Hand-over after the visit to the frame welders

The customer makes tubular seat and trailer frames. They run their own cells in two shifts and pay for every repair themselves. They want a six-axis arc welding robot arm, complete with stand, wire feeder and torch. We expect to build 1,000 a year.

Their present arms lose time because the torch cable catches on clamps inside the frames and wears through. The cable must stay close to the arm in every pose. Their own fitters must be able to change it, or any motor, at the cell with hand tools.

What they need:
- Reach: 1,390 mm from the waist axis to the wrist centre. Payload: 3 kg.
- Speeds: waist 150, shoulder 160 and elbow 170°/s; wrist axes 340, 340 and 520°/s.
- Travel: waist at least ±150°, forearm roll ±130°, torch rotation ±180°.
- The wire tip must return to within ±0.1 mm.
- Seams lie 600 to 1,200 mm above the floor.
- The stand bolts to an existing plinth, 500 mm square and flush with the floor. The hall crane lifts 250 kg, and the whole machine must hang from it.
- Welding: 350 A at 60 % duty, 1.2 mm wire, argon-based gas.
- Supply for the arm: three-phase 200 V, 1,500 W. The control cabinet is a separate order.
- Grinding dust, spatter and some spray from washing down: IP54 for the electrical enclosure at the foot.
- The arm must hold its pose when power fails. Waist, shoulder and elbow must be stopped mechanically if the control does not stop them.

Our side has the usual shop for this trade: machining, grinding, gear cutting, sheet metal, tube work, welding, moulding and paint. Outside suppliers cover forging, heat treatment, extrusion, die casting, plastics, and iron, steel and light-alloy foundries. Motors, reducers, bearings and welding equipment can be bought.

## Design

**What the stretched arm asks of its joints**

The worst static case is the arm held out level with 3 kg on the wrist. With estimated link masses the shoulder carries (16 × 0.29 + 26 × 0.57 + 10 × 0.99 + 3 × 1.3 + 3 × 1.54) × 9.81, about 370 N m. Its 105:1 reducer is rated at 410, and the 850 W motor offers 5.4 × 105 = 567. That leaves 40 N m, or about 7 kg more at the elbow. So the large links beyond the shoulder are aluminium; iron is 2.7 times as dense.

At the wrist, 3 kg at 300 mm from the bend axis is 8.8 N m. Roll is rated at 26 N m and bend at 18.

The reach is split into 150 mm from waist to shoulder, a 570 mm lower arm, and a forearm 640 mm long whose axis lies 200 mm above the elbow. The sum is 150 + 570 + √(640² + 200²) = 1,390 mm.

**Where the torch cable runs**

A cable beside the forearm is easy to change, but its bow is what catches on the clamps. I run it along the roll axis instead, from a feeder behind the elbow, between two prongs and out through the tool flange. Every part on that line must then be hollow or stand aside.

The cable is 18 mm thick. Its union nuts measure 21.9 mm over the corners and pass a 25 mm liner with 1.5 mm all round. The flange has a 42 mm bore. Two acetal liners, one plugged into the other, keep the cable away from grease and wiring.

**A fork, with one belt in each prong**

A single-sided forearm would need both wrist drives in one prong. Motors in the wrist itself would load the bend axis and block the cable. With a fork, both 100 W motors lie crosswise in its root, below the cable. The right prong holds the bend belt, 20 to 30 teeth, and a 50:1 strain-wave reducer. The left holds the twist belt, 20 to 72, which drives equal bevels and a last pair of 17 and 83 teeth.

That last pair sets much of the accuracy. Its 0.06 mm of backlash at 41.5 mm radius is 5 minutes of arc, or 0.07 mm at the end of the contact tip, 46 mm off the axis. Both gears are quenched and tempered 42CrMo4, hobbed last from ground journals, so no later hardening moves the teeth.

**The elbow, with its motor off the axis**

A roll motor on the axis would close the cable's way. Its shaft stands 120 mm from that axis and drives a hollow 50:1 reducer through a 30 to 48 belt. That reducer's bearing alone locates the roll shaft lengthwise. The front ball bearing floats in its seat, so two fixed bearings cannot fight each other.

Wrist wiring crosses the roll joint in a greased rolling loop, 610 mm long, inside the housing.

**Waist, shoulder and stand**

With a solid waist reducer the harness would have to wrap round the outside. I use a hollow one with the motor beside it; the harness has 1,080 mm of free length, which lies in a slack spiral and then rises through a 37 mm tube. The drive ratio is 35 × 80 / 24 = 116.7. The stretched links tilt it with about 370 + 58 × 0.15 × 9.81 = 455 N m, against 1,660 for the reducer's bearings.

The lower arm is a box beam, closed in its middle with 6 mm walls, and bolted to one side of each joint. A second arm plate would need another pair of aligned bearings, and the tilt does not call for it: even if all 58 kg stood 0.1 m beside the shoulder bearing, that would be 57 N m of the 1,660 it bears.

Standing on the floor, the shoulder would be at 450 mm, and at the highest seams the wrist would reach only 1,138 mm, even with the torch level. A 450 mm pedestal puts the shoulder at 900 mm, midway in the seam range. With the torch level, the loss at either end is then 37 mm. With the wire pointing down, the wrist stands some 550 mm above the seam, and at the highest seams it reaches 150 + √(1,240² − 850²), about 1,050 mm. The pedestal is a 180 mm square tube with 6 mm walls, welded between plates.

**Stopping it without the control**

Each motor has a spring-applied brake. At the waist, a pin in the turret meets a sliding steel dog half a degree past ±170°, and the dog compresses a polyurethane bar. The stretched arm brings ½ × 44.7 × 2.62² = 153 J, from an estimated inertia; hoses and motor rotor add to that, and a drive still pushing up to 660 × 0.244 = 161 J, so the bar must be sized anew. A rigid stop would pass that to the castings as a blow. Shoulder and elbow have cast dogs that meet 8 mm polyurethane pads. These are too small: the stretched arm brings the shoulder ½ × 31.8 × 2.79² = 124 J, on a pad of 3.8 cm³ against the waist bar's 64. Both axes need larger buffers before release, and dogs sized for them.

**How the pieces are made**

At 1,000 a year, hollow links suit cored sand casting. Welded boxes would need long seams and straightening, and dies cannot easily free these inner shapes. The base is cast iron and the turret ductile iron, since neither is swung by the shoulder. Lower arm, elbow housing, fork and yoke are A356-T6. The castings have mostly 1.5° of draft, raised pads for machining and openings through which cores are held.

Flat covers and motor plates are laser cut; most small round pieces are turned. Motors, reducers, belts, bearings, feeder and collision sensor are bought, which also helps the customer's stores.

**Current through the torch**

350 A at 60 % duty heats like 350 × √0.6 = 271 A without pause. The copper neck, 16 × 3 mm, is thinnest at its M12 thread, where π/4 × (16² − 12²) = 88 mm² carry 3.1 A/mm². The hose conductor has 60 mm² and carries 4.5, so its heating needs a test.

A laminate adapter insulates the torch from the flange. Its screws clamp through steel rings, so no thread runs in laminate.

**Building and mending it**

Base, waist and lower arm are built first on an open stand. Wrist, forearm and elbow are bench groups. The roll shaft is screwed to its reducer through the hollow journal before the fork closes it. The wired arm is then set on the pedestal by two M12 eyebolts, which come out before it runs; feeder and torch follow.

For service, once torch cable and wrist wiring are undone, the forearm comes off with six M6 screws on the front of its root, its motors and belts still in place. With the collision sensor off its mount, the torch cable uncouples at both ends and draws through the liners. The bend and twist motors sit under the prong covers and the waist motor under a hood. The roll belt is the exception: it encircles the cable, which must come out first.

**Check against the brief**

- Reach: met, 1,390 mm.
- Payload: static torque is sufficient by estimate, with 10 % left at the shoulder; parts and hoses must be weighed and the sum redone, then to be tested.
- Speeds: allowed by the gearing; to be tested under load. The closest is the elbow, at 2,975 of 3,000 rpm.
- Travel: the joints give ±170, ±150 and ±200°. Cable life is to be tested: the torch hose can twist by 350° in 932 mm, and the harness loops bend tightly at the ends of travel.
- Return to ±0.1 mm: to be tested.
- Two shifts: the reducers' and belts' life has to be worked out.
- Seam heights: met, but with the wire pointing down the wrist's reach falls to about 1,050 mm at the highest seams. There the forearm rises by 26° and the torch neck turns the wire by 30°, so the limit set on the bend axis for the cable must leave 26 + 90 − 30 = 86°.
- Plinth: met for size, with a 400 mm square foot on 500; the hold of its M16 anchors, 80 mm from the edge, has to be worked out.
- Mass: met by estimate, 186 kg complete of the crane's 250. The two eyebolts bear 340 kg each, pulled upright; the balance has to be worked out.
- Welding current: to be tested, in both torch and supply hoses. Liner and tip suit the 1.2 mm wire.
- 200 V: met, all six motors are made for it. 1,500 W: to be tested over a real cycle, since the motors total 2,200 W.
- IP54: missed as drawn. The box has a foam gasket, sealed corners and IP65 sockets, but opens into the base's cable room, where four holes drain the waist. It needs a sealed harness entry, and is then to be tested.
- Holding without power: to be tested. All six motors have brakes; the shoulder's must hold at least 370 / 105 = 3.5 N m.
- Mechanical stops: fitted on all three axes, but with buffers too small; full-speed strikes are to be tested once these are changed.
- Cable close to the arm: missed until the fork's ribs are longer and the bend axis is limited. With the wrist straight the torch cable runs between the prongs, but midway it stands some 20 mm above them, where the fork's ribs must be extended to shield it. It may also bow out of the fork at the ends of the bend axis. That axis, for which the brief sets no travel, must be limited before release to angles at which a test shows that the cable stays in; this costs some poses inside the frames. The supply hose still climbs outside the lower arm, and hangs in a free loop, 1,900 mm long from the floor to its first holder; the buyer must say whether that loop clears his frames.
- Repair at the cell: missed for the shoulder and elbow motors; to be tested for the rest. Torch cable and motors are held by screws and nuts that hand tools reach, but the arm must be propped before a motor comes out with its brake. Props can slip, so before release shoulder and elbow each need a lock that bolts across the joint in any pose, since a dead motor cannot drive the arm to a chosen one; its strength, over 370 N m at the shoulder, has to be worked out.

Two weak spots remain. The lower arm's wiring mouth opens the box beam; I estimate a stress swing of 44 MPa each way against a fatigue limit near 60, to be tested. That is a margin of 1.4 before any casting flaw, and a broken arm falls. Before release, the walls round the mouth must be thickened until the swing is 30 MPa or less; their weight comes off the shoulder's spare 40 N m. How thick has to be worked out at both ends of the mouth, since at the elbow the screw seats lie close inside the wall and the junction box passes less than 10 mm outside it. Turret and fork have heavy places where shrinkage voids may form, and a trial pour must settle their risers and chills. The model does not yet have the thicker walls round the mouth, the larger buffers, the longer ribs, the sealed harness entry, the locks at shoulder and elbow or the limit on the bend axis.

design.py (build123d, millimetres) builds the pieces and their assembly, and ends with product, the parts list, where each made piece names the folder of its shop programs. Its other words: bodies: what moves as one, the first standing still; joins: how the copies of a body hold; joints: a tree, each at 0 in the pose drawn; couples: gears, screws, belts and cables; order: each copy with the way it comes from, and how far; show: about six seconds of the product at work; stands: false if it is held, hung or bolted down; mounted: what a wall, door or bench holds; yearly: how many are made in a year; spec: the ratings, loads, sizes and flows of such a product; drives: what moves each axis; tools: tool points with their payload; harnesses: wires and cables with their ends, holds and runs, cut to length. Part 1 of 5:

FILE: design.py
"""Six-axis arc welding robot, 1390 mm reach, 3 kg, with the torch cable through a forked forearm and a hollow wrist."""

import math
from collections import namedtuple
from functools import cache

from build123d import *


# Each link is drawn in its own frame: x forward, y to the left, z up, the origin on its axis.
# A side ("+Y") is the way that a face looks, a level is measured along that axis, and a centre has the other two coordinates.
Facing = namedtuple("Facing", "name side low high floor top")
Pocket = namedtuple("Pocket", "name side corners floor top")
Seat = namedtuple("Seat", "name side centres d floor top lead", defaults=[0])  # with a lead-in chamfer it is a fitted bore
Slot = namedtuple("Slot", "name side corners floor top lead")  # its flanks are a fit
Spigot = namedtuple("Spigot", "name side centres d floor top clear lead", defaults=[0])
Drilled = namedtuple("Drilled", "name side centres d top depth")
Groove = namedtuple("Groove", "name side centres d bore floor top")
Reamed = namedtuple("Reamed", "name side centres d top depth")
Sunk = namedtuple("Sunk", "name side centres d top depth")  # drilled to a flat floor
Tapped = namedtuple("Tapped", "name side centres d top depth through beyond", defaults=[False, 0])  # beyond: a core hole that goes on as a passage
PITCH = {3: 0.5, 4: 0.7, 5: 0.8, 6: 1, 8: 1.25, 10: 1.5, 12: 1.75, 16: 2}
GLAND_PITCH = 1.5
CLEAR = {3: 3.4, 4: 4.5, 5: 5.5, 6: 6.6, 8: 9, 10: 11, 16: 18}
TAP_RUN_OUT = 4  # pitches of core hole under a blind thread
REAM_RUN_OUT = 0.6
DRILL_POINT = 140
DRAFT = 1.5
PRINT = 30  # how far a core stands out of its casting, to be seated in the mould
PLAY = 0.04  # off each pilot
TIGHT, SNUG = 0.01, 0.02  # on each bearing journal, and off each seat that grips its ring
SHIM = 0.3  # nominal: each shim is picked at assembly, from 0.1 to 0.5
WASHER = {6: (6.4, 12, 1.6), 8: (8.4, 16, 1.6), 10: (10.5, 20, 2), 16: (17, 30, 3)}  # ISO 7089
ZERO_PIN, WRIST_PIN = 6, 4  # at its zero, each axis takes a gauge pin or key across its joint
O = (0, 0)


def ring(count, pcd, start=0, centre=O, step=None):
    turns = [math.radians(start + k * (step or 360 / count)) for k in range(count)]
    return [(centre[0] + pcd / 2 * math.cos(t), centre[1] + pcd / 2 * math.sin(t)) for t in turns]


def grid(wide, high, centre=O):
    return [(centre[0] + i * wide / 2, centre[1] + j * high / 2) for i, j in ((-1, -1), (1, -1), (1, 1), (-1, 1))]


def oblong(u0, u1, v0, v1, r=0):
    return [(u0, v0, r), (u1, v0, r), (u1, v1, r), (u0, v1, r)]


def panel(wide, high, centre=O, r=0):
    return [(*p, r) for p in grid(wide, high, centre)]


def on_ray(centre, angle, along, across):
    """A point along and across the ray from that centre which leans forward by that angle."""
    s, c = math.sin(math.radians(angle)), math.cos(math.radians(angle))
    return centre[0] + along * s + across * c, centre[1] + along * c - across * s


def leaning(centre, angle, corners):
    """An outline that is drawn along and across such a ray."""
    return [(*on_ray(centre, angle, along, across), r) for along, across, r in corners]


# Axes: S waist, L shoulder, U elbow, R roll, B bend, T twist. Zero is the lower arm upright, the forearm level, the wrist straight.
PEDESTAL_HEIGHT = 450
SHOULDER = (150, 450)
LOWER_ARM = 570
ROLL = (0, 200)
FOREARM = 640
TWIST = (0, 30)
FLANGE_FACE = 200
POSE = {"S": 0, "L": -53, "U": 75, "R": -85, "B": 135, "T": 0}
# U is measured against the lower arm, which gives +190 to -240 against the ground; B is +180 to -45 from the hanging wrist.
LIMITS = {"S": (-170, 170), "L": (-90, 155), "U": (-100, 85), "R": (-150, 150), "B": (-90, 135), "T": (-200, 200)}

# AC servos, 200 V, each with a 24 V spring brake and an absolute encoder. Rated and top speed in rpm, rated and peak torque in N m
Servo = namedtuple("Servo", "watts rpm torque square flange pcd screw pilot spigot shaft reach key body stator brake encoder cap grams")
LARGE_SERVO = Servo(850, (1500, 3000), (5.4, 13.8), 130, 12, 145, 8, 110, 5, 19, 40, 6, 126, 84, 116, 146, 84, 8000)
MEDIUM_SERVO = Servo(500, (1500, 3000), (3.2, 8.9), 100, 10, 115, 6, 80, 4, 14, 32, 5, 96, 78, 106, 130, 70, 4300)
ROLL_SERVO = Servo(150, (3000, 5000), (0.48, 1.43), 60, 8, 70, 4, 50, 3, 8, 19, 0, 60, 66, 98, 150, 58, 1500)
WRIST_SERVO = Servo(100, (3000, 5000), (0.32, 0.95), 60, 8, 70, 4, 50, 3, 8, 19, 0, 60, 40, 64, 82, 56, 900)
FIN_D, FIN_PITCH = 156, 7.5
OIL_SEALS = {LARGE_SERVO: (21, 35, 7), MEDIUM_SERVO: (16, 28, 7)}  # the motors whose shafts stand in a reducer's grease come with a lip seal in the pilot

# Reducers with their own output bearings; levels run from the flange's seat toward the output
Reducer = namedtuple("Reducer", "ratio moment od flange pcd count screw pilot back nose out face out_pcd out_count out_screw grams")  # moment: what its bearings bear in tilt, N m
S_REDUCER = Reducer(35, 1660, 196, 22, 176, 8, 10, 160, 12, 44, 128, 52, 96, 8, 10, 9800)
L_REDUCER = Reducer(105, 1660, 190, 22, 175, 16, 8, 160, 30, 32, 128, 44, 96, 8, 10, 9300)
U_REDUCER = Reducer(105, 880, 145, 16, 135, 16, 6, 124, 24, 24, 100, 34, 74, 8, 8, 4700)
R_REDUCER = Reducer(50, 258, 110, 8, 100, 8, 4, 90, 8, 26, 76, 34, 57, 6, 4, 1440)
B_REDUCER = Reducer(50, 64, 80, 8, 72, 8, 3, 64, 13, 10, 50, 23, 27, 6, 5, 600)
FLEXSPLINE = {R_REDUCER: 63, B_REDUCER: 43}  # sizes 25 and 17
WAVE_SHAFT_END = R_REDUCER.face - 3.3  # the roll reducer's hollow shaft runs through to the recess in its output
O_RING_CORD, O_RING_GROOVE = 2, (2.6, 1.55)  # the groove's width and depth
PILOT_GROOVE = -4.3  # its middle, from the reducer's flange
NIPPLE, VENT, VENT_RING = 8, 5, 1  # threads, and the sealing ring's thickness; the input screws' key passes through the nipples' holes
GREASE_PLUGS = {"Waist": 12, "Shoulder": 8, "Loop": 12}  # shut with thread sealant
DOWEL_FLOAT = 1  # each way along its slot


def dowel_slot(r, centre=O):
    """The pilot centres a reducer's output and the dowel only clocks it, so the dowel stands in a slot that points at the axis."""
    wide = r.out_screw + PLAY
    return panel(wide + 2 * DOWEL_FLOAT, wide, *ring(1, r.out_pcd, 0, centre), wide / 2)


# Belt stages, round-tooth 3 mm, 9 wide
BELT_PITCH, BELT_WIDTH, PULLEY_WIDTH = 3, 9, 12
SMALL_PULLEY, LARGE_PULLEY, HOLLOW_PULLEY, TWIST_PULLEY = 20, 30, 48, 72
PULLEY_SEAT, HOLLOW_PULLEY_SEAT = 7, -26  # from the motor's flange, and from the reducer's
PULLEY_SCREW = {SMALL_PULLEY: (3, 4), LARGE_PULLEY: (4, 8), TWIST_PULLEY: (4, 8)}
MOTOR_PLATE = 5
MOTOR_PLATE_SLOTS = (28, 73)
MOTOR_PLATE_SLOT = (8.5, 4.5)
MOTOR_PLATE_OUTLINE = [(-31, -30, 3), (-23, -34, 2), (-23, -43, 4), (23, -43, 4), (23, -34, 2), (31, -30, 3), (31, 30, 3), (23, 34, 2), (23, 43, 4), (-23, 43, 4), (-23, 34, 2), (-31, 30, 3)]
MOTOR_PLATE_BORE = WRIST_SERVO.pilot + 0.3
MOTOR_PLATE_CUTS = [Tapped("motor", "+Z", ring(4, WRIST_SERVO.pcd, 45), 4, MOTOR_PLATE, MOTOR_PLATE, True)]

# Pedestal
BASE_BOLTS = grid(260, 260)
BASE_DOWELS, BASE_DOWEL = [(132, -92), (-92, 132)], 12
PEDESTAL_TOP, PEDESTAL_PLATE, PEDESTAL_SKIM = panel(320, 320, r=6), 19.5, 0.5
PEDESTAL_FOOT, FOOT_PLATE, ANCHORS = panel(400, 400, r=12), 15, grid(340, 340)
COLUMN, COLUMN_WALL, COLUMN_R, COLUMN_VENT = 180, 6, 12, 30
COLUMN_CUTS = [Tapped("cable clips", "-X", [(-10, 365), (-45, 315), (-60, 389)], 6, -COLUMN / 2, COLUMN_WALL, True)]
PEDESTAL_TOP_CUTS = [Reamed("dowels", "+Z", BASE_DOWELS, BASE_DOWEL, 0, PEDESTAL_PLATE), Tapped("base bolts", "+Z", BASE_BOLTS, 16, 0, PEDESTAL_PLATE, True)]

# Base
BASE_SQUARE, BASE_PLATE, DRUM_TOP, BASE_REAR = 300, 18, 146, -190
S_SEAT = 148
S_OUTPUT = S_SEAT - S_REDUCER.face
BASE_FLOOR = 78  # its underside
TUBE_D, TUBE_BORE, TUBE_SEAT = 42, 37, 46
GALLERY = S_OUTPUT - 6  # under the reducer, it gathers the old grease
S_OUTLET, S_OUTLET_LEVEL = (0, GALLERY - 3), 139
TRUNK_WALL, BASE_CLIP, BOND_SCREW = -143, (16, 50), (-50, 104)
REFERENCE_EDGE = -152
EARTH_SCREW, LOCK_WASHER = (-98, -134), 0.7
BOX_REAR, BOX_WIDTH, BOX_LOW, BOX_HIGH, BOX_EAR, BOX_SHEET, BOX_GAP = -258, 180, 10, 134, 112, 2, 0.4
BOX_SCREWS = grid(208, 90, (0, 72))
BOX_GASKET, BOX_GASKET_WINDOW, BOX_FOAM, BOX_RECESS = panel(195, 135, (0, 72), 8), panel(166, 114, (0, 72), 8), 3, 2  # the box squeezes the foam by a third
SEAM_BEAD = 8  # sealant in the box's four corners
SOCKETS, SOCKET_CUTOUT, SOCKET_HOLES = [(-60, 72), (-4, 72)], (35, 72), (32, 83)  # heavy-duty housings, size 10 B, their levers turned away from each other
SOCKET_SCREWS = [p for at in SOCKETS for p in grid(*SOCKET_HOLES, at)]
BOND_STUDS, BOND_WASHER, BOND_LUG = [(-32, 96), (-32, 48)], 0.5, 1
HATCH_AT, HATCH_WINDOW, HATCH_SIZE = (-224, 72), (42, 76), (52, 108)  # beside the battery
HATCH_SCREWS, CLINCH_HOLE, HATCH_RUBBER, HATCH_SEAT = ring(2, 96, 90, HATCH_AT), 5.4, 1, BOX_WIDTH / 2 + 0.85
BOARD_AT, BOARD_SIZE, BOARD_HOLES, BOARD_THICK, STANDOFF = (51, 72), (62, 100), (52, 90), 1.6, 8
BOARD_PLUGS, HOLDER_PEGS = {"J1": (-12, 26), "J2": (-9, -33), "J3": (-9, -17)}, [(11, -17.25), (23, 29.25)]
STANDOFF_SCREWS = grid(*BOARD_HOLES, BOARD_AT)
ENCODER_INLET = ["+5V", "GND", *(f"{axis}_{line}" for axis in "SLURBT" for line in ("DP", "DN")), "FG", "FG"]  # FG: the screens
S_OUTPUT_SCREWS = ring(S_REDUCER.out_count, S_REDUCER.out_pcd, 22.5)
BASE_DRAINS = Drilled("drain and fixture holes", "+Z", [p for angle in (-78, -26, 26, 78) for p in ring(1, 200, angle)], CLEAR[6], S_OUTPUT - 2, 14)

# Waist stop. Half a degree past either limit the turret's pin meets the tooth of a steel dog, which slides along a milled track
# into a polyurethane bar. The stretched arm's 153 J at full speed shorten that bar by a third, over 14 degrees
S_BUFFER, STOP_PIN, STOP_PIN_END = (112, 0), (20, 40), S_SEAT - 11
TRACK, TRACK_FLOOR, KERB_TOP, ABUTMENT = (100.3, 128.5), 92.5, 113, 40
BUFFER, BUFFER_R, BUFFER_ANGLE, BUFFER_SQUEEZE = (20, 80, 40), 110.5, 37, 0.3  # each bar lies across a ray at that angle from the rear
DOG_TOP, DOG_TOOTH, TOOTH_TOP, TOOTH_ROOT, DOG_PLAY = 130, 17, S_SEAT - 1.5, 6.5, 0.5
DOG_PIN_AT, DOG_PIN, DOG_GROOVE_FLOOR = (0, 110), (10, 22), -114  # a pin in a groove holds the dog down


def track_outline(inner, outer, reach, r):
    """A stretch of the track, its ends square to the buffers and so far beyond their middles."""
    corners = []
    for radius, hand in ((outer, 1), (inner, -1)):
        along = math.sqrt(radius ** 2 + (2 * r) ** 2 - reach ** 2)
        half = BUFFER_ANGLE + math.degrees(math.atan2(reach, along) - math.atan2(2 * r, radius))
        first, last = ((*on_ray(O, 270 + s * BUFFER_ANGLE, along, s * reach), r) for s in (hand, -hand))
        corners += [first, (-radius / math.cos(math.radians(half)), 0, radius), last]
    return corners


DOG = track_outline(TRACK[0] + DOG_PLAY, TRACK[1] - DOG_PLAY, -BUFFER[1] / 2, 1)
DOG_CUTS = [*(Pocket("shoulder", "-X", oblong(s * DOG_TOOTH / 2, s * 52, DOG_TOP, TOOTH_TOP + 10, TOOTH_ROOT), -94, -TRACK[1]) for s in (-1, 1)),
            Pocket("groove", "-X", panel(104, DOG_PIN[0] + 2 * DOG_PLAY, DOG_PIN_AT, 4.2), DOG_GROOVE_FLOOR, -TRACK[1])]
BASE_CUTS = [
    Facing("mounting face", "-Z", (-196, -156), (152, 152), 0, -3),
    Pocket("reference edge", "-Z", oblong(-46, 46, REFERENCE_EDGE - 22, REFERENCE_EDGE, 10.5), BASE_PLATE + 2, 0),
    Seat("screw face", "-Z", [O], 120, BASE_FLOOR, BASE_FLOOR - 3),
    Seat("tube lead-in", "-Z", [O], TUBE_SEAT + 0.2, BASE_FLOOR + 1, BASE_FLOOR, 0.5),
    Reamed("dowels", "-Z", BASE_DOWELS, BASE_DOWEL, 0, 11),
    Seat("drum rim", "+Z", [O], 304, DRUM_TOP, DRUM_TOP + 3),
    Pocket("zero slot", "+Z", panel(14, ZERO_PIN, (147, 0), 2.6), DRUM_TOP - 8, DRUM_TOP),
    Seat("boss", "+Z", [O], 158, S_OUTPUT + 4, S_OUTPUT + 7),
    Pocket("stop track", "+Z", track_outline(*TRACK, BUFFER[1] / 2 - BUFFER_SQUEEZE, 6.2), TRACK_FLOOR, DRUM_TOP),
    Seat("reducer pilot", "+Z", [O], S_REDUCER.out, S_OUTPUT, S_OUTPUT + 4, 0.8),
    Seat("grease gallery", "+Z", [O], 66, GALLERY, S_OUTPUT),
    Seat("tube seat", "+Z", [O], TUBE_SEAT, BASE_FLOOR, GALLERY, 0.3),
    Slot("dowel slot", "+Z", dowel_slot(S_REDUCER), S_OUTPUT - 11, S_OUTPUT, 0.5),
    Seat("washer seats", "+Z", BASE_BOLTS, 33, BASE_PLATE - 1, BASE_PLATE + 2),
    Seat("earth point", "+Z", [EARTH_SCREW], 22, BASE_PLATE - 1, BASE_PLATE + 2),
    Drilled("base bolts", "-Z", BASE_BOLTS, CLEAR[16], 0, BASE_PLATE),
    Drilled("reducer", "+Z", S_OUTPUT_SCREWS, CLEAR[10], S_OUTPUT, S_OUTPUT - BASE_FLOOR),
    Tapped("earth", "-Z", [EARTH_SCREW], 6, 0, BASE_PLATE + 1, True),
    Facing("box face", "-X", (-118, -2), (118, 146), BASE_REAR, BASE_REAR - 5),
    Pocket("gasket recess", "-X", panel(196, 136, (0, 72), 8.5), BASE_REAR + BOX_RECESS, BASE_REAR),
    Tapped("box", "-X", BOX_SCREWS, 5, BASE_REAR, 12),
    Seat("clip seat, earth point and pin boss", "-X", [BASE_CLIP, BOND_SCREW, DOG_PIN_AT], 30, TRUNK_WALL, TRUNK_WALL - 2),
    Reamed("dog pin", "-X", [DOG_PIN_AT], DOG_PIN[0], TRUNK_WALL, 16),
    Tapped("clip", "-X", [BASE_CLIP], 5, TRUNK_WALL, 11),
    Tapped("box earth", "-X", [BOND_SCREW], 4, TRUNK_WALL, 11),
]
BASE_OUTLET = Tapped("grease outlet", "+Y", [S_OUTLET], GREASE_PLUGS["Waist"], S_OUTLET_LEVEL, 16, beyond=96)
TUBE_OUTSIDE = [(56, BASE_FLOOR - 5), (56, BASE_FLOOR), (TUBE_SEAT + 0.05, BASE_FLOOR), (TUBE_SEAT + 0.05, GALLERY - 1), (TUBE_D, GALLERY + 1.5), (TUBE_D, 196), (TUBE_D - 1.4, 198)]
TUBE_INSIDE = [(TUBE_BORE + 7, BASE_FLOOR - 5), (TUBE_BORE, BASE_FLOOR), (TUBE_BORE, 196), (TUBE_BORE + 1.6, 198)]

# Turret
DECK, DECK_UNDER, NECK_REAR = 200, 165, 42
S_MOTOR_AT, S_MOTOR_FACE = (-72, 30), DECK + 1
S_MODULE, S_WHEEL, S_PINION = 1.5, 80, 24
PINION_OUTSIDE, PINION_INSIDE = [(25, 8), (26, 8.5), (26, 20), (S_MODULE * (S_PINION + 2), 20), (S_MODULE * (S_PINION + 2), 32.3)], [(15, 8), (14, 8.5), (14, 32.3)]  # from the motor's flange
PINION_KEYWAY = 9.3
RING_FACE, L_SEAT, MOTOR_WALL, MOTOR_FACE = -78, -46, -14, 4
NECK = [(190, -136, 137, -134, 134, 130), (215, -118, 143, -126, 128, 122), (250, -80, 166, -110, 116, 105), (310, -20, 208, -84, 98, 72),
        (365, 20, 240, -73, 72, 42), (405, 30, 258, -70, 36, 30), (440, 34, 256, -68, -12, 22)]  # z, x from and to, y from and to, corner
NECK_ROOM = [(207, -112, 131, -118, 120, 112), (250, -70, 155, -100, 106, 96), (310, -10, 197, -74, 88, 63), (350, 15, 220, -66, 70, 42)]
ACCESS_AT, ACCESS_FACE, ACCESS_SIZE, ACCESS_SHEET = (90, 264), 122, (88, 84), 2
ACCESS_SCREWS = grid(72, 68, ACCESS_AT)
HOOD_SCREWS = [(-148, -20), (-70, -146), (-50, 112)]
HOOD_SEAT = DECK + 1
DECK_CLIP, DECK_CLIP_LEVEL = (-17, -38), 236
HOSE_CLIP, HOSE_CLIP_LEVEL = (-30, -138), 248
TOP_LUG, TOP_LUG_SCREWS = 604, [(134, -68), (162, -68)]
BARREL_WIDEST = -54
# For lifting, two M12 eyebolts to DIN 580 (340 kg each) go into the barrel's lugs, with L at 20 and U at 85 degrees. They come out before the arm is run.
LIFT_LUGS, LIFT_LUG, LIFT_FACE = ring(2, 164, 0, (SHOULDER[0], -35)), (30, 38), 556
SHIPPING_PADS = {"-Y": ((102, 255), -113), "+Y": ((158, 270), ACCESS_FACE)}  # centre and face; each takes a shipping bracket on two M8 screws
# Hard stops: a dog on the lower arm, its faces on two rays from the joint, meets a pad on a lug just past each end of the range
Stop = namedtuple("Stop", "centre r dog hits")
STOP_PAD, PAD_MIDDLE, STOP_LUG, OVERRUN = (16, 30, 8), 8.5, 26, 0.5
L_DOG, U_DOG = (-16, -3), (172, 188)
L_STOP = Stop(SHOULDER, 143, L_DOG, (L_DOG[0] + LIMITS["L"][0] - OVERRUN, L_DOG[1] + LIMITS["L"][1] + OVERRUN))
U_STOP = Stop(O, 106, U_DOG, (U_DOG[0] - LIMITS["U"][1] - OVERRUN, U_DOG[1] - LIMITS["U"][0] + OVERRUN))
L_PAD_LEVEL, U_PAD_LEVEL = -89, -68
L_ZERO, U_ZERO, R_ZERO, B_ZERO = (-14, 108), (0, -82), (0, 68), (28.5, -28.5)  # from each axis
S_CASE_SCREWS = ring(S_REDUCER.count, S_REDUCER.pcd)
L_CASE_SCREWS = ring(L_REDUCER.count, L_REDUCER.pcd, 11.25, SHOULDER)
S_MOTOR_SCREWS = ring(4, MEDIUM_SERVO.pcd, 45, S_MOTOR_AT)
L_MOTOR_SCREWS = ring(4, LARGE_SERVO.pcd, 45, SHOULDER)
S_GREASE = [(-52, -30)]
L_OUTLET, L_OUTLET_LEVEL = (166, MOTOR_WALL), 562
DECK_HOLES = Drilled("fixture holes", "+Z", [(-108, -50), (-72, -94), (16, 114)], CLEAR[6], DECK, 12)
TURRET_CUTS = [
    Seat("reducer face", "-Z", [O], 304, S_SEAT, S_SEAT - 3),
    Seat("reducer pilot", "-Z", [O], S_REDUCER.pilot, S_SEAT + 20, S_SEAT, 1),
    Seat("gear room", "-Z", [O], 128, 184, S_SEAT + 20),
    Seat("seal seat", "-Z", [O], 55, 192, 184, 0.8),
    Seat("tube way", "-Z", [O], TUBE_D + 1, DECK + 4, 192),
    Tapped("reducer", "-Z", S_CASE_SCREWS, 10, S_SEAT, 21),
    Seat("stop pin", "-Z", [S_BUFFER], STOP_PIN[0] - 2 * SNUG, STOP_PIN_END + STOP_PIN[1], S_SEAT, 0.5),
    Pocket("zero slot", "-Z", panel(14, ZERO_PIN, (147, 0), 2.6), S_SEAT + 8, S_SEAT),
    Pocket("motor pad", "+Z", panel(108, 108, S_MOTOR_AT, 21), S_MOTOR_FACE, DECK + 3),
    Seat("motor pilot", "+Z", [S_MOTOR_AT], MEDIUM_SERVO.pilot, S_MOTOR_FACE - 5, S_MOTOR_FACE, 0.5),
    Seat("pinion room", "+Z", [S_MOTOR_AT], 44, 157, S_MOTOR_FACE - 5),
    Seat("hood seats", "+Z", HOOD_SCREWS, 26, HOOD_SEAT, DECK + 3),
    Tapped("motor", "+Z", S_MOTOR_SCREWS, 6, S_MOTOR_FACE, 10),
    Tapped("hood", "+Z", HOOD_SCREWS, 6, HOOD_SEAT, 12),
    Seat("grease seat", "+Z", S_GREASE, 12, DECK - 1, DECK + 1),
    Tapped("grease inlet", "+Z", S_GREASE, NIPPLE, DECK - 1, 15, True),
    Pocket("outlet seat", "+Y", panel(34, 16, (L_OUTLET[0], L_OUTLET_LEVEL + 8), 6.2), L_OUTLET[1] - 7, L_OUTLET[1] + 9),
    Pocket("lug top", "-Y", panel(74, 18, (148, TOP_LUG + 9), 8.5), BARREL_WIDEST + 1, RING_FACE),
    Tapped("grease outlet", "+Z", [L_OUTLET], GREASE_PLUGS["Shoulder"], L_OUTLET_LEVEL, 11, beyond=25),
    Tapped("clip", "+Z", [DECK_CLIP], 5, DECK_CLIP_LEVEL, 11),
    Tapped("hose clip", "+Z", [HOSE_CLIP], 6, HOSE_CLIP_LEVEL, 15),
    Tapped("lug", "+Z", TOP_LUG_SCREWS, 6, TOP_LUG, 12),
    *(Pocket("lifting lug", "+Y", panel(LIFT_LUG[0] + 24, 24, (x, LIFT_FACE + 12), 10.5), y - LIFT_LUG[1] / 2 - 1, y + LIFT_LUG[1] / 2) for x, y in LIFT_LUGS),
    Tapped("eyebolts", "+Z", LIFT_LUGS, 12, LIFT_FACE, 22),
    Seat("flange recess", "-Y", [SHOULDER], L_REDUCER.od + 6, L_SEAT, RING_FACE - 1),
    Seat("reducer pilot", "-Y", [SHOULDER], L_REDUCER.pilot, MOTOR_WALL, L_SEAT, 1),
    Seat("motor pilot", "-Y", [SHOULDER], LARGE_SERVO.pilot, MOTOR_FACE, MOTOR_WALL, 0.3),
    Tapped("reducer", "-Y", L_CASE_SCREWS, 8, L_SEAT, 15),
    Tapped("stop dog positions", "-Y", ring(6, 220, -75, SHOULDER, 33), 8, RING_FACE, 10),
    Reamed("zero pin", "-Y", [(SHOULDER[0] + L_ZERO[0], SHOULDER[1] + L_ZERO[1])], ZERO_PIN, RING_FACE, 10),
    Seat("motor face", "+Y", [SHOULDER], 174, MOTOR_FACE, MOTOR_FACE + 3),
    Seat("motor lead-in", "+Y", [SHOULDER], LARGE_SERVO.pilot + 0.2, MOTOR_FACE - 0.6, MOTOR_FACE, 0.5),
    Pocket("access face", "+Y", panel(104, 100, ACCESS_AT, 12), ACCESS_FACE, ACCESS_FACE + 5),
    Tapped("motor", "+Y", L_MOTOR_SCREWS, 8, MOTOR_FACE, 10),
    Tapped("access plate", "+Y", ACCESS_SCREWS, 5, ACCESS_FACE, 10),
    *(Pocket("shipping pad", side, panel(62, 48, at, 8.5), face, face + math.copysign(3, face)) for side, (at, face) in SHIPPING_PADS.items()),
    *(Tapped("shipping bracket", side, ring(2, 20, 0, at), 8, face, 12) for side, (at, face) in SHIPPING_PADS.items()),
]
HOOD = [(HOOD_SEAT - 2, -140, 120, -156, 104, 60), (240, -138, 120, -151, 102, 60), (268, -136, 120, -134, 101, 58), (296, -133, 120, -92, 99, 56),
        (322, -130, 120, -48, 96, 52), (340, -123, 120, -33, 90, 48), (348, -110, 120, -20, 78, 40)]
HOOD_ROOM = [(HOOD_SEAT - 6, -135, 120, -151, 99, 55), (240, -133, 120, -146, 97, 55), (266, -131, 120, -129, 96, 53), (293, -128, 120, -88, 94, 51),
             (319, -125, 120, -44, 91, 47), (336, -119, 120, -29, 86, 44), (343, -108, 120, -18, 76, 38)]
HOOD_EAR = 10
HOOD_CUTS = [
    Facing("rim", "-Z", (-162, -160), (44, 126), HOOD_SEAT, HOOD_SEAT - 2),
    Drilled("ears", "-Z", HOOD_SCREWS, CLEAR[6], HOOD_SEAT, HOOD_EAR),
]

# Lower arm: z, half its width, y outside and inside, corner
ARM = [(-88, 9, -118, -89, 6), (-84, 27, -123, -84, 8), (-72, 51, -127, -83, 8), (-50, 73, -133, -83, 8), (-25, 85, -144, -83, 8), (0, 88, -156, -83, 8),
       (30, 84, -171, -83, 8), (60, 73, -186, -83, 8), (90, 59, -198, -85, 9), (120, 48, -204, -98, 10), (155, 43, -206, -110, 11), (200, 42, -206, -115, 12),
       (400, 39, -206, -115, 12), (440, 40, -202, -107, 11), (480, 45, -174, -83, 10), (515, 55, -137, -69, 8), (545, 64, -113, -69, 8), (570, 66, -104, -69, 8),
       (600, 59, -100, -69, 8), (622, 41, -100, -69, 8), (633, 20, -99, -70, 8), (636, 8, -95, -74, 5)]
ARM_ROOM = [(100, 37, -192, -109, 6), (130, 37, -198, -110, 6), (160, 36, -200, -117, 6), (200, 36, -200, -121, 6), (380, 33, -200, -121, 6),
            (400, 33, -198, -121, 6), (440, 33, -187, -114, 14), (480, 34, -165, -95, 6), (530, 34, -112, -92, 6)]  # the outer wall swells inward to a rim round the mouth at the elbow, and wide fillets back its corners
ARM_MOUTH = oblong(-31, 31, 432, 545, 22)  # its wide corners lead the beam's torsion into the side walls
L_OUTPUT = L_SEAT - L_REDUCER.face
U_SEAT = -40
U_OUTPUT = U_SEAT - U_REDUCER.face
HUB_WEB = 14
ELBOW = (0, LOWER_ARM)
L_OUTPUT_SCREWS = ring(L_REDUCER.out_count, L_REDUCER.out_pcd, 22.5)
U_OUTPUT_SCREWS = ring(U_REDUCER.out_count, U_REDUCER.out_pcd, 22.5, ELBOW)
HOLDERS, HOLDER_FACE, HOLDER_HOLES, HOLDER_HEIGHT, HOLDER_FOOT = [(0, 164), (0, 392)], -208, 52, 52, 8
HOLDER_SCREWS = [p for at in HOLDERS for p in ring(2, HOLDER_HOLES, 90, at)]
ARM_CLIPS, ARM_CLIP_LEVEL = [(-19, 452)], -150
ARM_DRAINS = Drilled("drain and fixture holes", "-Y", [(14, 110), (15, 439), (-20, 486), (-26, 82)], CLEAR[6], -120, 48)
ARM_CUTS = [
    Seat("shoulder hub", "+Y", [O], 166, L_OUTPUT + 10, L_OUTPUT + 13),
    Seat("shoulder pilot", "+Y", [O], L_REDUCER.out, L_OUTPUT, L_OUTPUT + 10, 1),
    Seat("elbow hub", "+Y", [ELBOW], 126, U_OUTPUT + 8, U_OUTPUT + 20),
    Seat("elbow pilot", "+Y", [ELBOW], U_REDUCER.out, U_OUTPUT, U_OUTPUT + 8, 1),
    Slot("shoulder dowel slot", "+Y", dowel_slot(L_REDUCER), L_OUTPUT - 11, L_OUTPUT, 0.5),
    Slot("elbow dowel slot", "+Y", dowel_slot(U_REDUCER, ELBOW), U_OUTPUT - 9, U_OUTPUT, 0.5),
    Reamed("shoulder zero pin", "+Y", [L_ZERO], ZERO_PIN, -89, 25),
    Reamed("elbow zero pin", "+Y", [(U_ZERO[0], LOWER_ARM + U_ZERO[1])], ZERO_PIN, -76, 22),
    Facing("holder pads", "-Y", (-30, 120), (30, 430), HOLDER_FACE, HOLDER_FACE - 3),
    Seat("shoulder screw seats", "-Y", L_OUTPUT_SCREWS + [O], 22, L_OUTPUT - HUB_WEB, L_OUTPUT - HUB_WEB - 4),
    Seat("elbow screw seats", "-Y", U_OUTPUT_SCREWS + [ELBOW], 18, U_OUTPUT - HUB_WEB, U_OUTPUT - HUB_WEB - 4),
    Seat("clip seats", "-Y", ARM_CLIPS, 21, ARM_CLIP_LEVEL, ARM_CLIP_LEVEL - 2),
    Drilled("shoulder", "-Y", L_OUTPUT_SCREWS, CLEAR[10], L_OUTPUT - HUB_WEB, HUB_WEB),
    Drilled("elbow", "-Y", U_OUTPUT_SCREWS, CLEAR[8], U_OUTPUT - HUB_WEB, HUB_WEB),
    Tapped("shoulder grease inlet", "+Y", [O], NIPPLE, L_OUTPUT, HUB_WEB + 8, True),
    Tapped("elbow grease inlet", "+Y", [ELBOW], NIPPLE, U_OUTPUT, HUB_WEB + 3, True),
    Tapped("holders", "-Y", HOLDER_SCREWS, 8, HOLDER_FACE, 20, True),
    Tapped("clips", "-Y", ARM_CLIPS, 6, ARM_CLIP_LEVEL, 15),
]

# Elbow housing. It is the short kind: the roll motor stands beside the axis and is belted to a hollow reducer.
ELBOW_REAR, ELBOW_NOSE, R_SEAT = 6, 140, 34
R_MOTOR_AT = (-109, 150)
ROLL_BEARING, NOSE_WALL = (80, 100, 10), 117  # its outer ring floats, so that only the reducer locates the shaft
JUNCTION = [(3, 222, 8), (78, 234, 10), (89, 60, 10), (54, 62, 10), (3, 88, 8)]
JUNCTION_ROOT = [(3, 226, 8), (118, 244, 10), (107, 56, 10), (53, 59, 10), (3, 84, 8)]
JUNCTION_FACE, JUNCTION_SHEET = -150, 3
JUNCTION_SCREWS = [(16, 212), (69, 223), (79, 140), (81, 68), (16, 150), (13, 100)]
# The harness enters square to the junction box's slanted wall, through a slit rubber block that the cover squeezes into a pocket
ENTRY, ENTRY_ANGLE, ENTRY_LEVEL, ENTRY_BLOCK, ENTRY_DEPTH, ENTRY_SQUEEZE = (30, 74), 27, -138, (12, 30, 24), 10, 0.3
JUNCTION_CLIP, JUNCTION_CLIP_LEVEL = on_ray(ENTRY, ENTRY_ANGLE, 28, -16), ENTRY_LEVEL + 9
LOOP_CLIP, LOOP_CLIP_LEVEL = (42, 166), -96  # the fixed end of the wrist harness's loop
LOOP_PLUG, LOOP_PLUG_LEVEL = (78, 0), 300
SHUTTER, SHUTTER_SHEET = oblong(-89, -68, 126, 202, 4.5), 2  # closes the belt room between rear cap and motor plate
WINDOW_AT, WINDOW_FACE, WINDOW_SIZE = (80, 200), 102, (78, 100)
WINDOW_SCREWS = grid(62, 86, WINDOW_AT)
GROMMET_AT, THROAT, R_LEAD_WAY = (70, 82), 54, (-68, 100)
U_CASE_SCREWS = ring(U_REDUCER.count, U_REDUCER.pcd, 11.25)
U_MOTOR_SCREWS, U_VENT = ring(4, MEDIUM_SERVO.pcd, 45), [(0, -56)]
R_CASE_SCREWS = ring(R_REDUCER.count, R_REDUCER.pcd, 22.5, ROLL)
R_PLATE_SCREWS = grid(*MOTOR_PLATE_SLOTS, R_MOTOR_AT)
RETAINER_SCREWS = ring(8, 140, 22.5)
CAP_SCREWS = ring(4, 125, 70)
BRACKET_SCREWS = [(-36, 119), (0, 119), (36, 119)]
RAIL_HOLES = Drilled("equipment and fixture holes", "+X", [(-65, 289), (65, 289)], CLEAR[6], 115, 18)
ELBOW_CUTS = [
    Seat("nose face", "+X", [ROLL], 184, ELBOW_NOSE, ELBOW_NOSE + 4),
    Seat("bearing seat", "+X", [ROLL], ROLL_BEARING[1], NOSE_WALL - 1, ELBOW_NOSE, 0.8),
    Seat("roll reducer pilot", "+X", [ROLL], R_REDUCER.pilot, R_SEAT - 1, 62, 0.3),
    Tapped("retainer", "+X", ring(8, 140, 22.5, ROLL), 5, ELBOW_NOSE, 14),
    Pocket("rear face", "-X", oblong(-175, 90, 83.5, 290, 26), ELBOW_REAR, ELBOW_REAR - 4.5),
    Pocket("shutter recess", "-X", oblong(-89.2, -67.8, 125.8, 202.2, 4.2), ELBOW_REAR + SHUTTER_SHEET, ELBOW_REAR),
    Seat("flange recess", "-X", [ROLL], R_REDUCER.od + 2, R_SEAT, ELBOW_REAR),
    Seat("roll reducer lead-in", "-X", [ROLL], R_REDUCER.pilot + 0.2, R_SEAT + 1, R_SEAT, 0.7),
    Tapped("roll reducer", "-X", R_CASE_SCREWS, 4, R_SEAT, 10),
    Tapped("motor plate and cap", "-X", R_PLATE_SCREWS + ring(4, 125, 70, ROLL), 4, ELBOW_REAR, 10),
    Tapped("feeder bracket", "-X", BRACKET_SCREWS, 8, ELBOW_REAR, 17),
    Seat("flange recess", "-Y", [O], U_REDUCER.od + 4, U_SEAT, -60),
    Seat("reducer pilot", "-Y", [O], U_REDUCER.pilot, MOTOR_WALL, U_SEAT, 1),
    Seat("motor pilot", "-Y", [O], MEDIUM_SERVO.pilot, MOTOR_FACE, MOTOR_WALL, 0.3),
    Facing("junction face", "-Y", (0, 52), (98, 242), JUNCTION_FACE, JUNCTION_FACE - 3),
    Pocket("harness entry", "-Y", leaning(ENTRY, ENTRY_ANGLE, oblong(-9, 38, -9.5, 9.5, 5.2)), JUNCTION_CLIP_LEVEL, JUNCTION_FACE),
    Pocket("entry grommet", "-Y", leaning(ENTRY, ENTRY_ANGLE, panel(*ENTRY_BLOCK[:2], (ENTRY_DEPTH, 0), 3.2)), JUNCTION_FACE + ENTRY_BLOCK[2], JUNCTION_FACE),
    Seat("clip seat", "-Y", [JUNCTION_CLIP], 20, JUNCTION_CLIP_LEVEL, JUNCTION_FACE),
    Seat("loop clip seat", "-Y", [LOOP_CLIP], 16, LOOP_CLIP_LEVEL, LOOP_CLIP_LEVEL - 2),
    Tapped("reducer", "-Y", U_CASE_SCREWS, 6, U_SEAT, 16),
    Reamed("zero pin", "-Y", [U_ZERO], ZERO_PIN, -58, 10),
    Tapped("junction cover", "-Y", JUNCTION_SCREWS, 4, JUNCTION_FACE, 10),
    Tapped("clip", "-Y", [JUNCTION_CLIP], 6, JUNCTION_CLIP_LEVEL, 15),
    Tapped("loop clip", "-Y", [LOOP_CLIP], 4, LOOP_CLIP_LEVEL, 9),
    Seat("motor face", "+Y", [O], 144, MOTOR_FACE, MOTOR_FACE + 3),
    Seat("motor lead-in", "+Y", [O], MEDIUM_SERVO.pilot + 0.2, MOTOR_FACE - 0.6, MOTOR_FACE, 0.5),
    Facing("window face", "+Y", (36, 146), (124, 254), WINDOW_FACE, WINDOW_FACE + 3),
    Drilled("grommet", "+Y", [GROMMET_AT], 20, THROAT, 8),
    Tapped("motor", "+Y", U_MOTOR_SCREWS, 6, MOTOR_FACE, 10),
    Tapped("vent", "+Y", U_VENT, VENT, MOTOR_FACE, MOTOR_FACE - MOTOR_WALL, True),
    Tapped("window cover", "+Y", WINDOW_SCREWS, 4, WINDOW_FACE, 9),
    Tapped("loop grease", "+Z", [LOOP_PLUG], GREASE_PLUGS["Loop"], LOOP_PLUG_LEVEL, 8, True),
]
GLAND_HOLE = Tapped("gland", "-X", [R_LEAD_WAY], 16, ELBOW_REAR, 11, beyond=35)
RETAINER, SEAL_FLOOR = 10, 2
RETAINER_OUTSIDE = [(ROLL_BEARING[1] - 1, -3), (ROLL_BEARING[1] - PLAY, -2.5), (ROLL_BEARING[1] - PLAY, 0), (172, 0), (172, RETAINER - 2), (168, RETAINER)]
RETAINER_INSIDE = [(93, -3), (93, SEAL_FLOOR), (110, SEAL_FLOOR), (110, RETAINER - 0.8), (111, RETAINER)]
RETAINER_CUTS = [Seat("counterbores", "+Z", RETAINER_SCREWS, 10, 4.5, RETAINER), Reamed("zero pin", "+Z", [R_ZERO], ZERO_PIN, RETAINER, 7), Drilled("screws", "+Z", RETAINER_SCREWS, CLEAR[5], 4.5, 4.5)]
CAP_FLANGE, LINER_SEAL, CAP_HUB = 4, (28, 40, 7), 10  # the rear cap and all covers go on with liquid gasket
CAP_CUTS = [Facing("joint face", "-Z", (-78, -70), (70, 70), 0, -2), Seat("seal seat", "-Z", [O], LINER_SEAL[1], CAP_HUB + LINER_SEAL[2], CAP_HUB, 0.5),
            Drilled("screws", "-Z", [(u, -v) for u, v in CAP_SCREWS], CLEAR[4], 0, CAP_FLANGE)]

# Feeder and its bracket
BRACKET_SHEET, BRACKET_BEND, BRACKET_TOP, BRACKET_WING, BRACKET_TABS = 8, 12, 92, -123, (131, 182)
FEEDER_FRONT, FEEDER_REAR, FEEDER_RIGHT, FEEDER_LEFT = -90, -275, -62, 56
FEEDER_BOLTS, FEEDER_SLOT = [(-120, 20), (-240, -20)], (31, 11)
REAR_HOLDER = (-200, 145)  # high enough to stay clear of the lower arm while the elbow's stop pad gives way
FEEDER_INLET, FEEDER_SOCKET, LID_PINS = (-256, 135), (-45, 150), [(12, 192), (-55, 159)]  # the inlet takes current, gas and control, the socket the collision sensor's lead
WIRE_INLET, FEED_ROLLS = (0, 178), (-205, -170)  # the wire runs straight from the rear coupling through the rolls to the torch hose
LID_HINGES = (-218, -123)
FEEDER_OUTLET, FEEDER_SENSOR = FEEDER_FRONT + 16, (34, 170)  # the end of its power pin, and the socket beside it for the hose's sensor cores

# Crank-shaped roll shaft: rear ring, offset bridge with a wire channel, a saddle for the rolling loop, hollow front journal
R_OUTPUT = R_SEAT + R_REDUCER.face
SHAFT_RING, SHAFT_DISC, SHAFT_SHOULDER, SHAFT_END = R_OUTPUT + 9, 116, 123, ELBOW_NOSE - 3
FORK_SCREWS, FORK_DOWEL, ROOT_FACE = [(s * y, z) for angle in (-13, 13, 47) for y, z in ring(1, 66, angle) for s in (-1, 1)], ring(1, 69, 70), 170.5  # over the motor box, between the ribs
R_OUTPUT_SPIN, KEY_WAY = 30, 8  # the reducer's screws are driven straight through the journal before the fork goes on
R_OUTPUT_SCREWS = ring(R_REDUCER.out_count, R_REDUCER.out_pcd, R_OUTPUT_SPIN)
RING_BORE, RING_END = ROLL_BEARING[0] + PLAY, 152  # the seal ring is pressed on the fork, and pilots it on the journal
SEAL_RING_OUTSIDE = [(88, SHAFT_END - 3.5), (90, SHAFT_END - 0.5), (90, RING_END)]
SEAL_RING_INSIDE = [(RING_BORE + 1, SHAFT_END - 3.5), (RING_BORE, SHAFT_END - 3), (RING_BORE, RING_END - 0.5), (RING_BORE + 1, RING_END)]
WIRE_WAY, CHANNEL_FLOOR, SHAFT_CLIP = (0, -28.5), -33, (105, -21)
# Two liners, one plugged into the other, make a closed tube for the torch hose from the rear cap's seal to the fork
LINER_D, LINER_BORE, LINER_GRIP, LINER_JOINT = LINER_SEAL[0], 25, 0.08, R_OUTPUT + 2
LINER_OUTSIDE = [(LINER_D - 1, -18), (LINER_D, -16), (LINER_D, R_OUTPUT - 2), (35 + LINER_GRIP, R_OUTPUT - 2), (35 + LINER_GRIP, R_OUTPUT + 8), (34, R_OUTPUT + 10)]

LINER_INSIDE = [(LINER_BORE + 1, -18), (LINER_BORE, -16), (LINER_BORE, LINER_JOINT - 0.5), (LINER_D, LINER_JOINT - 0.5), (LINER_D, R_OUTPUT + 8), (LINER_D + 2, R_OUTPUT + 10)]
LINER_MOUTH, FLARE, ROOT_LINER_END = 37, (92, 130), SHAFT_END + 14  # the front one widens, so that the hose has room to bow
ROOT_LINER_OUTSIDE = [(LINER_D - 1, LINER_JOINT), (LINER_D - PLAY, LINER_JOINT + 1), (LINER_D - PLAY, FLARE[0]), (LINER_MOUTH + LINER_GRIP, FLARE[1]), (LINER_MOUTH + LINER_GRIP, ROOT_LINER_END - 0.5), (LINER_MOUTH - 1, ROOT_LINER_END)]
ROOT_LINER_INSIDE = [(LINER_BORE + 1, LINER_JOINT), (LINER_BORE, LINER_JOINT + 2), (LINER_BORE, FLARE[0]), (LINER_MOUTH - 4, FLARE[1]), (LINER_MOUTH - 4, ROOT_LINER_END)]
SHAFT_CUTS = [
    Seat("journal end", "+X", [O], 100, SHAFT_END, SHAFT_END + 2),
    Spigot("journal", "+X", [O], ROLL_BEARING[0] + TIGHT, SHAFT_SHOULDER, SHAFT_END, 100, 0.5),
    Spigot("shoulder", "+X", [O], ROLL_BEARING[0] + 5, SHAFT_SHOULDER - 1.5, SHAFT_SHOULDER, 100),
    Sunk("key ways", "+X", R_OUTPUT_SCREWS, KEY_WAY, SHAFT_END, SHAFT_END - SHAFT_RING),
    Reamed("dowel", "+X", FORK_DOWEL, 5, SHAFT_END, 7),
    Tapped("fork", "+X", FORK_SCREWS, 6, SHAFT_END, SHAFT_END - SHAFT_DISC + 1, True),
    Seat("spigot end", "-X", [O], 60, R_OUTPUT - 3, R_OUTPUT - 5),
    Spigot("reducer spigot", "-X", [O], 46 - PLAY, R_OUTPUT, R_OUTPUT - 3, 96, 0.5),
    Seat("liner seat", "-X", [O], 35, R_OUTPUT + 11, R_OUTPUT - 3, 0.5),
    Drilled("reducer", "-X", R_OUTPUT_SCREWS, CLEAR[R_REDUCER.out_screw], R_OUTPUT, SHAFT_RING - R_OUTPUT),
    Tapped("clip", "+Z", [SHAFT_CLIP], 4, CHANNEL_FLOOR, 12, True),
]

# Fork. Each prong is a bar of even width, level at the root and rising to the bend axis.
PRONG_ROOT, PRONG_KNEE, PRONG_DROP, PRONG_HALF = 178, 395, -55, 49
PRONG_INSIDE, PRONG_FLOOR, PRONG_PAD, PRONG_RIM, COVER_TOP, COVER_SEAT = 62, 67, 68, 77, 93, 84
PRONG_PARTING, ROOT_PARTING = 66.5, 158  # where the prongs and the root are widest
RIBS = (40, 47)
PRONG_RISE = math.atan2(-PRONG_DROP, FOREARM - PRONG_KNEE)
WRIST = (FOREARM, 0)
B_MOTOR_AT, T_MOTOR_AT, FORK_BRIDGE = (245, PRONG_DROP), (312.5, PRONG_DROP), (528, -53)
B_SEAT, SLEEVE_D, SLEEVE_PCD, SLEEVE_FLANGE = -60, 44, 54, 3.5  # the yoke's bearing passes the sleeve's bore


def on_prong(along, across):
    """A point of the rising part, measured from the bend axis."""
    return FOREARM + along * math.cos(PRONG_RISE) - across * math.sin(PRONG_RISE), along * math.sin(PRONG_RISE) + across * math.cos(PRONG_RISE)


KNEE_SHIFT = PRONG_HALF * math.tan(PRONG_RISE / 2)
PRONG = [(PRONG_ROOT, PRONG_DROP - PRONG_HALF, 36), (PRONG_KNEE + KNEE_SHIFT, PRONG_DROP - PRONG_HALF, 700), (*on_prong(PRONG_HALF, -PRONG_HALF), PRONG_HALF - 1),
         (*on_prong(PRONG_HALF, PRONG_HALF), PRONG_HALF - 1), (PRONG_KNEE - KNEE_SHIFT, PRONG_DROP + PRONG_HALF, 600), (PRONG_ROOT, PRONG_DROP + PRONG_HALF, 22)]
SCREW_LINE = PRONG_HALF - 4
COVER_SCREWS = [(PRONG_ROOT + 4, PRONG_DROP + 8), on_prong(SCREW_LINE, 0)] + [p for s in (-1, 1) for p in (
    (279, PRONG_DROP + s * SCREW_LINE), (385 - 4 * s, PRONG_DROP + 3 + s * SCREW_LINE), on_prong(-168, s * SCREW_LINE), on_prong(-62, s * SCREW_LINE))]
B_CASE_SCREWS = ring(B_REDUCER.count, B_REDUCER.pcd, 22.5, WRIST)
SLEEVE_SCREWS = ring(4, SLEEVE_PCD, 0)
B_PLATE_SCREWS, T_PLATE_SCREWS = grid(*MOTOR_PLATE_SLOTS, B_MOTOR_AT), grid(*MOTOR_PLATE_SLOTS, T_MOTOR_AT)
ROOF_SCREWS = {s: [(x, z) for x, z in screws if z > PRONG_DROP] for s, screws in ((-1, B_PLATE_SCREWS), (1, T_PLATE_SCREWS))}
ROOF_BOSS = 10  # round each of the upper plate screws, which run in the motor box's roof
FORK_DRAINS = Drilled("drain and fixture holes", "+Y", [(372, PRONG_DROP), on_prong(-72, 0)], CLEAR[5], PRONG_FLOOR, 2 * PRONG_FLOOR)
FORK_CUTS = [
    Facing("cover face", "-Y", (170, -110), (695, 55), -PRONG_RIM, -PRONG_RIM - 2),
    Pocket("motor seat", "-Y", panel(56, 88, B_MOTOR_AT, 5.5), -PRONG_PAD, -PRONG_RIM),
    Seat("flange recess", "-Y", [WRIST], B_REDUCER.od + 2, B_SEAT, -PRONG_RIM),
    Seat("reducer pilot", "-Y", [WRIST], B_REDUCER.pilot, B_SEAT + 11, B_SEAT, 0.5),
    Tapped("reducer", "-Y", B_CASE_SCREWS, 3, B_SEAT, 10, True),
    Tapped("motor plate", "-Y", B_PLATE_SCREWS, 4, -PRONG_PAD, 12),
    Tapped("cover", "-Y", COVER_SCREWS, 4, -PRONG_RIM, 10.5),
    Facing("cover face", "+Y", (170, -110), (695, 55), PRONG_RIM, PRONG_RIM + 2),
    Pocket("motor seat", "+Y", panel(56, 88, T_MOTOR_AT, 5.5), PRONG_PAD, PRONG_RIM),
    Seat("sleeve face", "+Y", [WRIST], 74, PRONG_PAD, PRONG_PAD + 2),
    Seat("sleeve bore", "+Y", [WRIST], SLEEVE_D, PRONG_INSIDE - 1, PRONG_PAD, 0.5),
    Tapped("sleeve", "+Y", ring(4, SLEEVE_PCD, 0, WRIST), 3, PRONG_PAD, PRONG_PAD - PRONG_INSIDE, True),
    Reamed("zero pin", "+Y", [(FOREARM + B_ZERO[0], B_ZERO[1])], WRIST_PIN, PRONG_PAD, 7),
    Tapped("motor plate", "+Y", T_PLATE_SCREWS, 4, PRONG_PAD, 12),
    Tapped("cover", "+Y", COVER_SCREWS, 4, PRONG_RIM, 10.5),
    Seat("root face", "-X", [O], 104, SHAFT_END, SHAFT_END - 2),
    Spigot("ring seat", "-X", [O], RING_BORE + 0.05, RING_END, SHAFT_END, 104, 0.5),
    Reamed("dowel", "-X", FORK_DOWEL, 5, SHAFT_END, 6),
    Reamed("zero pin", "-X", [R_ZERO], ZERO_PIN, RING_END, 18),
    Seat("liner seat", "-X", [O], LINER_MOUTH, ROOT_LINER_END, SHAFT_END, 0.5),
    Seat("hose way", "-X", [O], LINER_MOUTH - 3, ROOT_FACE + 0.5, ROOT_LINER_END),
    Drilled("wire way", "-X", [WIRE_WAY], 16, SHAFT_END, 38),
    Drilled("roll shaft", "-X", FORK_SCREWS, CLEAR[6], SHAFT_END, ROOT_FACE - SHAFT_END),
]
# Cone washers lie in countersinks, where flat ones would lie on back spot faces
CONE_WASHER_OUTSIDE, CONE_WASHER_INSIDE = [(7.6, -3.2), (14, 0), (14, 2.5)], [(WASHER[6][0], -3.2), (WASHER[6][0], 2.5)]
FORK_SEATS = Seat("washer seats", "+X", FORK_SCREWS, CLEAR[6], ROOT_FACE - 5, ROOT_FACE, (CONE_WASHER_OUTSIDE[1][0] - CLEAR[6]) / 2)

# Yoke and twist gearing, packed with grease; both caps go on with liquid gasket
T_SHAFT = (40, 0)
T_MODULE, T_WHEEL, T_PINION, T_BEVEL = 1, 83, 17, 22
# The twist pair is hobbed last, in quenched and tempered steel, from its ground journals, where ground teeth would be case hardened
BACKLASH = {S_MODULE: 0.05, T_MODULE: 0.03}  # off each gear's teeth; the twist pair's seats are bored in one holding
T_TEETH = (160, 172)
YOKE_TAIL, YOKE_FRONT, YOKE_LEFT, YOKE_RIGHT = -40, 178, 60, -48
CHEEKS = (-44, T_SHAFT[0])  # where each is widest
B_OUTPUT = B_SEAT + B_REDUCER.face
B_OUTPUT_SCREWS = ring(B_REDUCER.out_count, B_REDUCER.out_pcd)
B_SCREW_SEAT, BEVEL_ROOM, ROOM_CAP = B_OUTPUT + 7, 37, (23, 5)  # the reducer's screws are driven through the bevel room before its cap goes in
T_GREASE, NOSE_REAR, T_VENT, T_VENT_LEVEL = (14, 65), 124, (170, TWIST[1]), -52
NOSE_SCREWS = ring(5, 97, 15, TWIST, 64)
TAIL_SCREWS = grid(28, 28, T_SHAFT)
KEEPER_SCREWS, KEEPER_LEVEL, KEEPER_SHEET = [(50, 33), (63, 33), (36, -40)], 56, 3
KEEPER = [(27, -46, 2), (45, -46, 2), (45, 22, 4), (50, 26, 3), (70, 26, 2), (70, 40, 2), (43, 40, 4), (27, 24, 6)]
YOKE_CUTS = [
    Facing("nose face", "+X", (-56, -28), (68, 86), YOKE_FRONT, YOKE_FRONT + 2),
    Seat("gear room", "+X", [TWIST], 88, 156, YOKE_FRONT, 0.5),
    Seat("bearing seat", "+X", [TWIST], 65 - SNUG, 146 - SHIM, 156, 0.5),
    Seat("ring relief", "+X", [TWIST], 60, 144, 146),
    Seat("shaft bearing seat", "+X", [T_SHAFT], 24, 146, YOKE_FRONT, 0.5),
    Tapped("nose cap", "+X", NOSE_SCREWS, 4, YOKE_FRONT, 12),
    Facing("tail face", "-X", (18, -22), (62, 22), YOKE_TAIL, YOKE_TAIL - 3),
    Seat("tail bearing seat", "-X", [T_SHAFT], 28, -21.9, YOKE_TAIL, 0.5),
    Seat("wheel way", "-X", [T_SHAFT], 23.8, -6, -21.9),
    Tapped("tail cap", "-X", TAIL_SCREWS, 3, YOKE_TAIL, 8),
    Seat("cheek face", "-Y", [O], 100, YOKE_RIGHT, YOKE_RIGHT - 2),
    Seat("reducer pilot", "-Y", [O], B_REDUCER.out, B_OUTPUT, YOKE_RIGHT, 0.5),
    Seat("vent seat", "-Y", [T_VENT], 11, T_VENT_LEVEL, T_VENT_LEVEL - 2),
    Drilled("reducer", "-Y", B_OUTPUT_SCREWS, CLEAR[B_REDUCER.out_screw], B_OUTPUT, B_SCREW_SEAT + 2 - B_OUTPUT),
    Tapped("vent", "-Y", [T_VENT], VENT, T_VENT_LEVEL, 9, True),
    Seat("boss face", "+Y", [O], 98, YOKE_LEFT, YOKE_LEFT + 2),
    Seat("bearing seat", "+Y", [O], 42 - SNUG, YOKE_LEFT - 7, YOKE_LEFT, 0.5),
    Seat("bevel room", "+Y", [O], BEVEL_ROOM, 18, YOKE_LEFT - 7),
    Seat("screw seat", "+Y", [O], BEVEL_ROOM - 0.5, B_SCREW_SEAT, B_SCREW_SEAT + 5),
    Seat("zero pin boss", "+Y", [B_ZERO], 13, YOKE_LEFT - 1, YOKE_LEFT),  # it passes under the cast screw boss at the left prong's tip
    Reamed("zero pin", "+Y", [B_ZERO], WRIST_PIN, YOKE_LEFT - 1, 8),
    Pocket("keeper pad", "+Z", oblong(36, 76, 18, 48, 7), KEEPER_LEVEL, KEEPER_LEVEL + 3),
    Pocket("keeper post", "+Z", oblong(22, 50, -54, -28, 7), KEEPER_LEVEL, KEEPER_LEVEL + 3),
    Tapped("keeper", "+Z", KEEPER_SCREWS, 4, KEEPER_LEVEL, 10),
]
YOKE_INLET = Tapped("grease inlet", "-X", [T_GREASE], NIPPLE, NOSE_REAR, 11, beyond=23)
NOSE_CAP_FRONT = FLANGE_FACE - 3
NOSE_CAP_R, NOSE_LOBE_R = 55, 28
NOSE_CAP_CUTS = [
    Spigot("spigot", "-X", [TWIST], 88 - PLAY, YOKE_FRONT, YOKE_FRONT - 3, 160, 0.5),
    Seat("bearing seat", "-X", [TWIST], 78 - SNUG, YOKE_FRONT + 10, YOKE_FRONT - 3, 0.5),
    Seat("seal seat", "+X", [TWIST], 72, YOKE_FRONT + 9.5, NOSE_CAP_FRONT, 0.5),
    Seat("counterbores", "+X", NOSE_SCREWS, 8, NOSE_CAP_FRONT - 4.5, NOSE_CAP_FRONT),
    Pocket("zero slot", "+X", panel(12, WRIST_PIN, (-52, TWIST[1]), 1.6), NOSE_CAP_FRONT - 4, NOSE_CAP_FRONT),
    Drilled("screws", "+X", NOSE_SCREWS, CLEAR[4], NOSE_CAP_FRONT - 4.5, 15),
]
FLANGE_D, FLANGE_BORE = 60, 42
FLANGE_OUTSIDE = [(49, 146), (50 + TIGHT, 146.5), (50 + TIGHT, 153), (53, 153), (53, T_TEETH[0]), (T_WHEEL + 2, T_TEETH[0]), (T_WHEEL + 2, T_TEETH[1]), (64, T_TEETH[1]),
                  (64, YOKE_FRONT), (FLANGE_D + TIGHT, YOKE_FRONT), (FLANGE_D + TIGHT, FLANGE_FACE - 0.6), (FLANGE_D - 0.8, FLANGE_FACE)]
FLANGE_INSIDE = [(FLANGE_BORE + 3, 146), (FLANGE_BORE, 148), (FLANGE_BORE, FLANGE_FACE)]
TOOL_SCREWS, TOOL_DOWEL = ring(6, 51), ring(1, 51, 30)  # tool face: six M4 and a 4 mm dowel on a 51 mm circle
FLANGE_CUTS = [Tapped("tool", "+Z", TOOL_SCREWS, 4, FLANGE_FACE, 9), Reamed("dowel", "+Z", TOOL_DOWEL, 4, FLANGE_FACE, 5)]
T_SHAFT_OUTSIDE = [(7.2, -30.5), (8 + TIGHT / 2, -30), (8 + TIGHT / 2, -8), (11.6, -8), (11.6, 145), (12 + TIGHT, 146), (12 + TIGHT, 153), (14, 153), (14, T_TEETH[0] - 1),
                   (T_PINION + 2, T_TEETH[0] - 1), (T_PINION + 2, T_TEETH[1] + 1)]
T_KEY, KEY_FLOOR = (-15, 10, 2), 2.8  # middle, length and width of the DIN 6885 key
T_SHAFT_CUTS = [Pocket("keyway", "+X", panel(T_KEY[2], T_KEY[1], (0, T_KEY[0]), 0.95), KEY_FLOOR, 4.2), Tapped("end screw", "-Z", [O], 3, T_SHAFT_OUTSIDE[0][1], 8)]
PINION_TAIL = 35  # where its pulley starts, from the mitre gears' apex
SLEEVE_END = YOKE_LEFT - 7
SLEEVE_TOP = PRONG_PAD + SLEEVE_FLANGE
SLEEVE_SHIM = 0.5  # nominal: picked 0.1 over the measured gap, so that the yoke's bearing, and not the springy prong, sets the bevel pinion's depth
SLEEVE_OUTSIDE = [(29, SLEEVE_END), (30 + TIGHT, SLEEVE_END + 0.5), (30 + TIGHT, YOKE_LEFT + SLEEVE_SHIM), (32.6, YOKE_LEFT + SLEEVE_SHIM), (32.6, YOKE_LEFT + 1.2), (SLEEVE_D - 1, YOKE_LEFT + 1.2),
                  (SLEEVE_D - PLAY, YOKE_LEFT + 1.7), (SLEEVE_D - PLAY, PRONG_PAD), (SLEEVE_PCD + 8, PRONG_PAD), (SLEEVE_PCD + 8, SLEEVE_TOP), (24, SLEEVE_TOP), (24, 74)]
SLEEVE_INSIDE = [(17, SLEEVE_END), (16 - TIGHT, SLEEVE_END + 0.5), (16 - TIGHT, 62), (14, 62), (14, 69), (16 - TIGHT, 69), (16 - TIGHT, 73.6), (16.8, 74)]
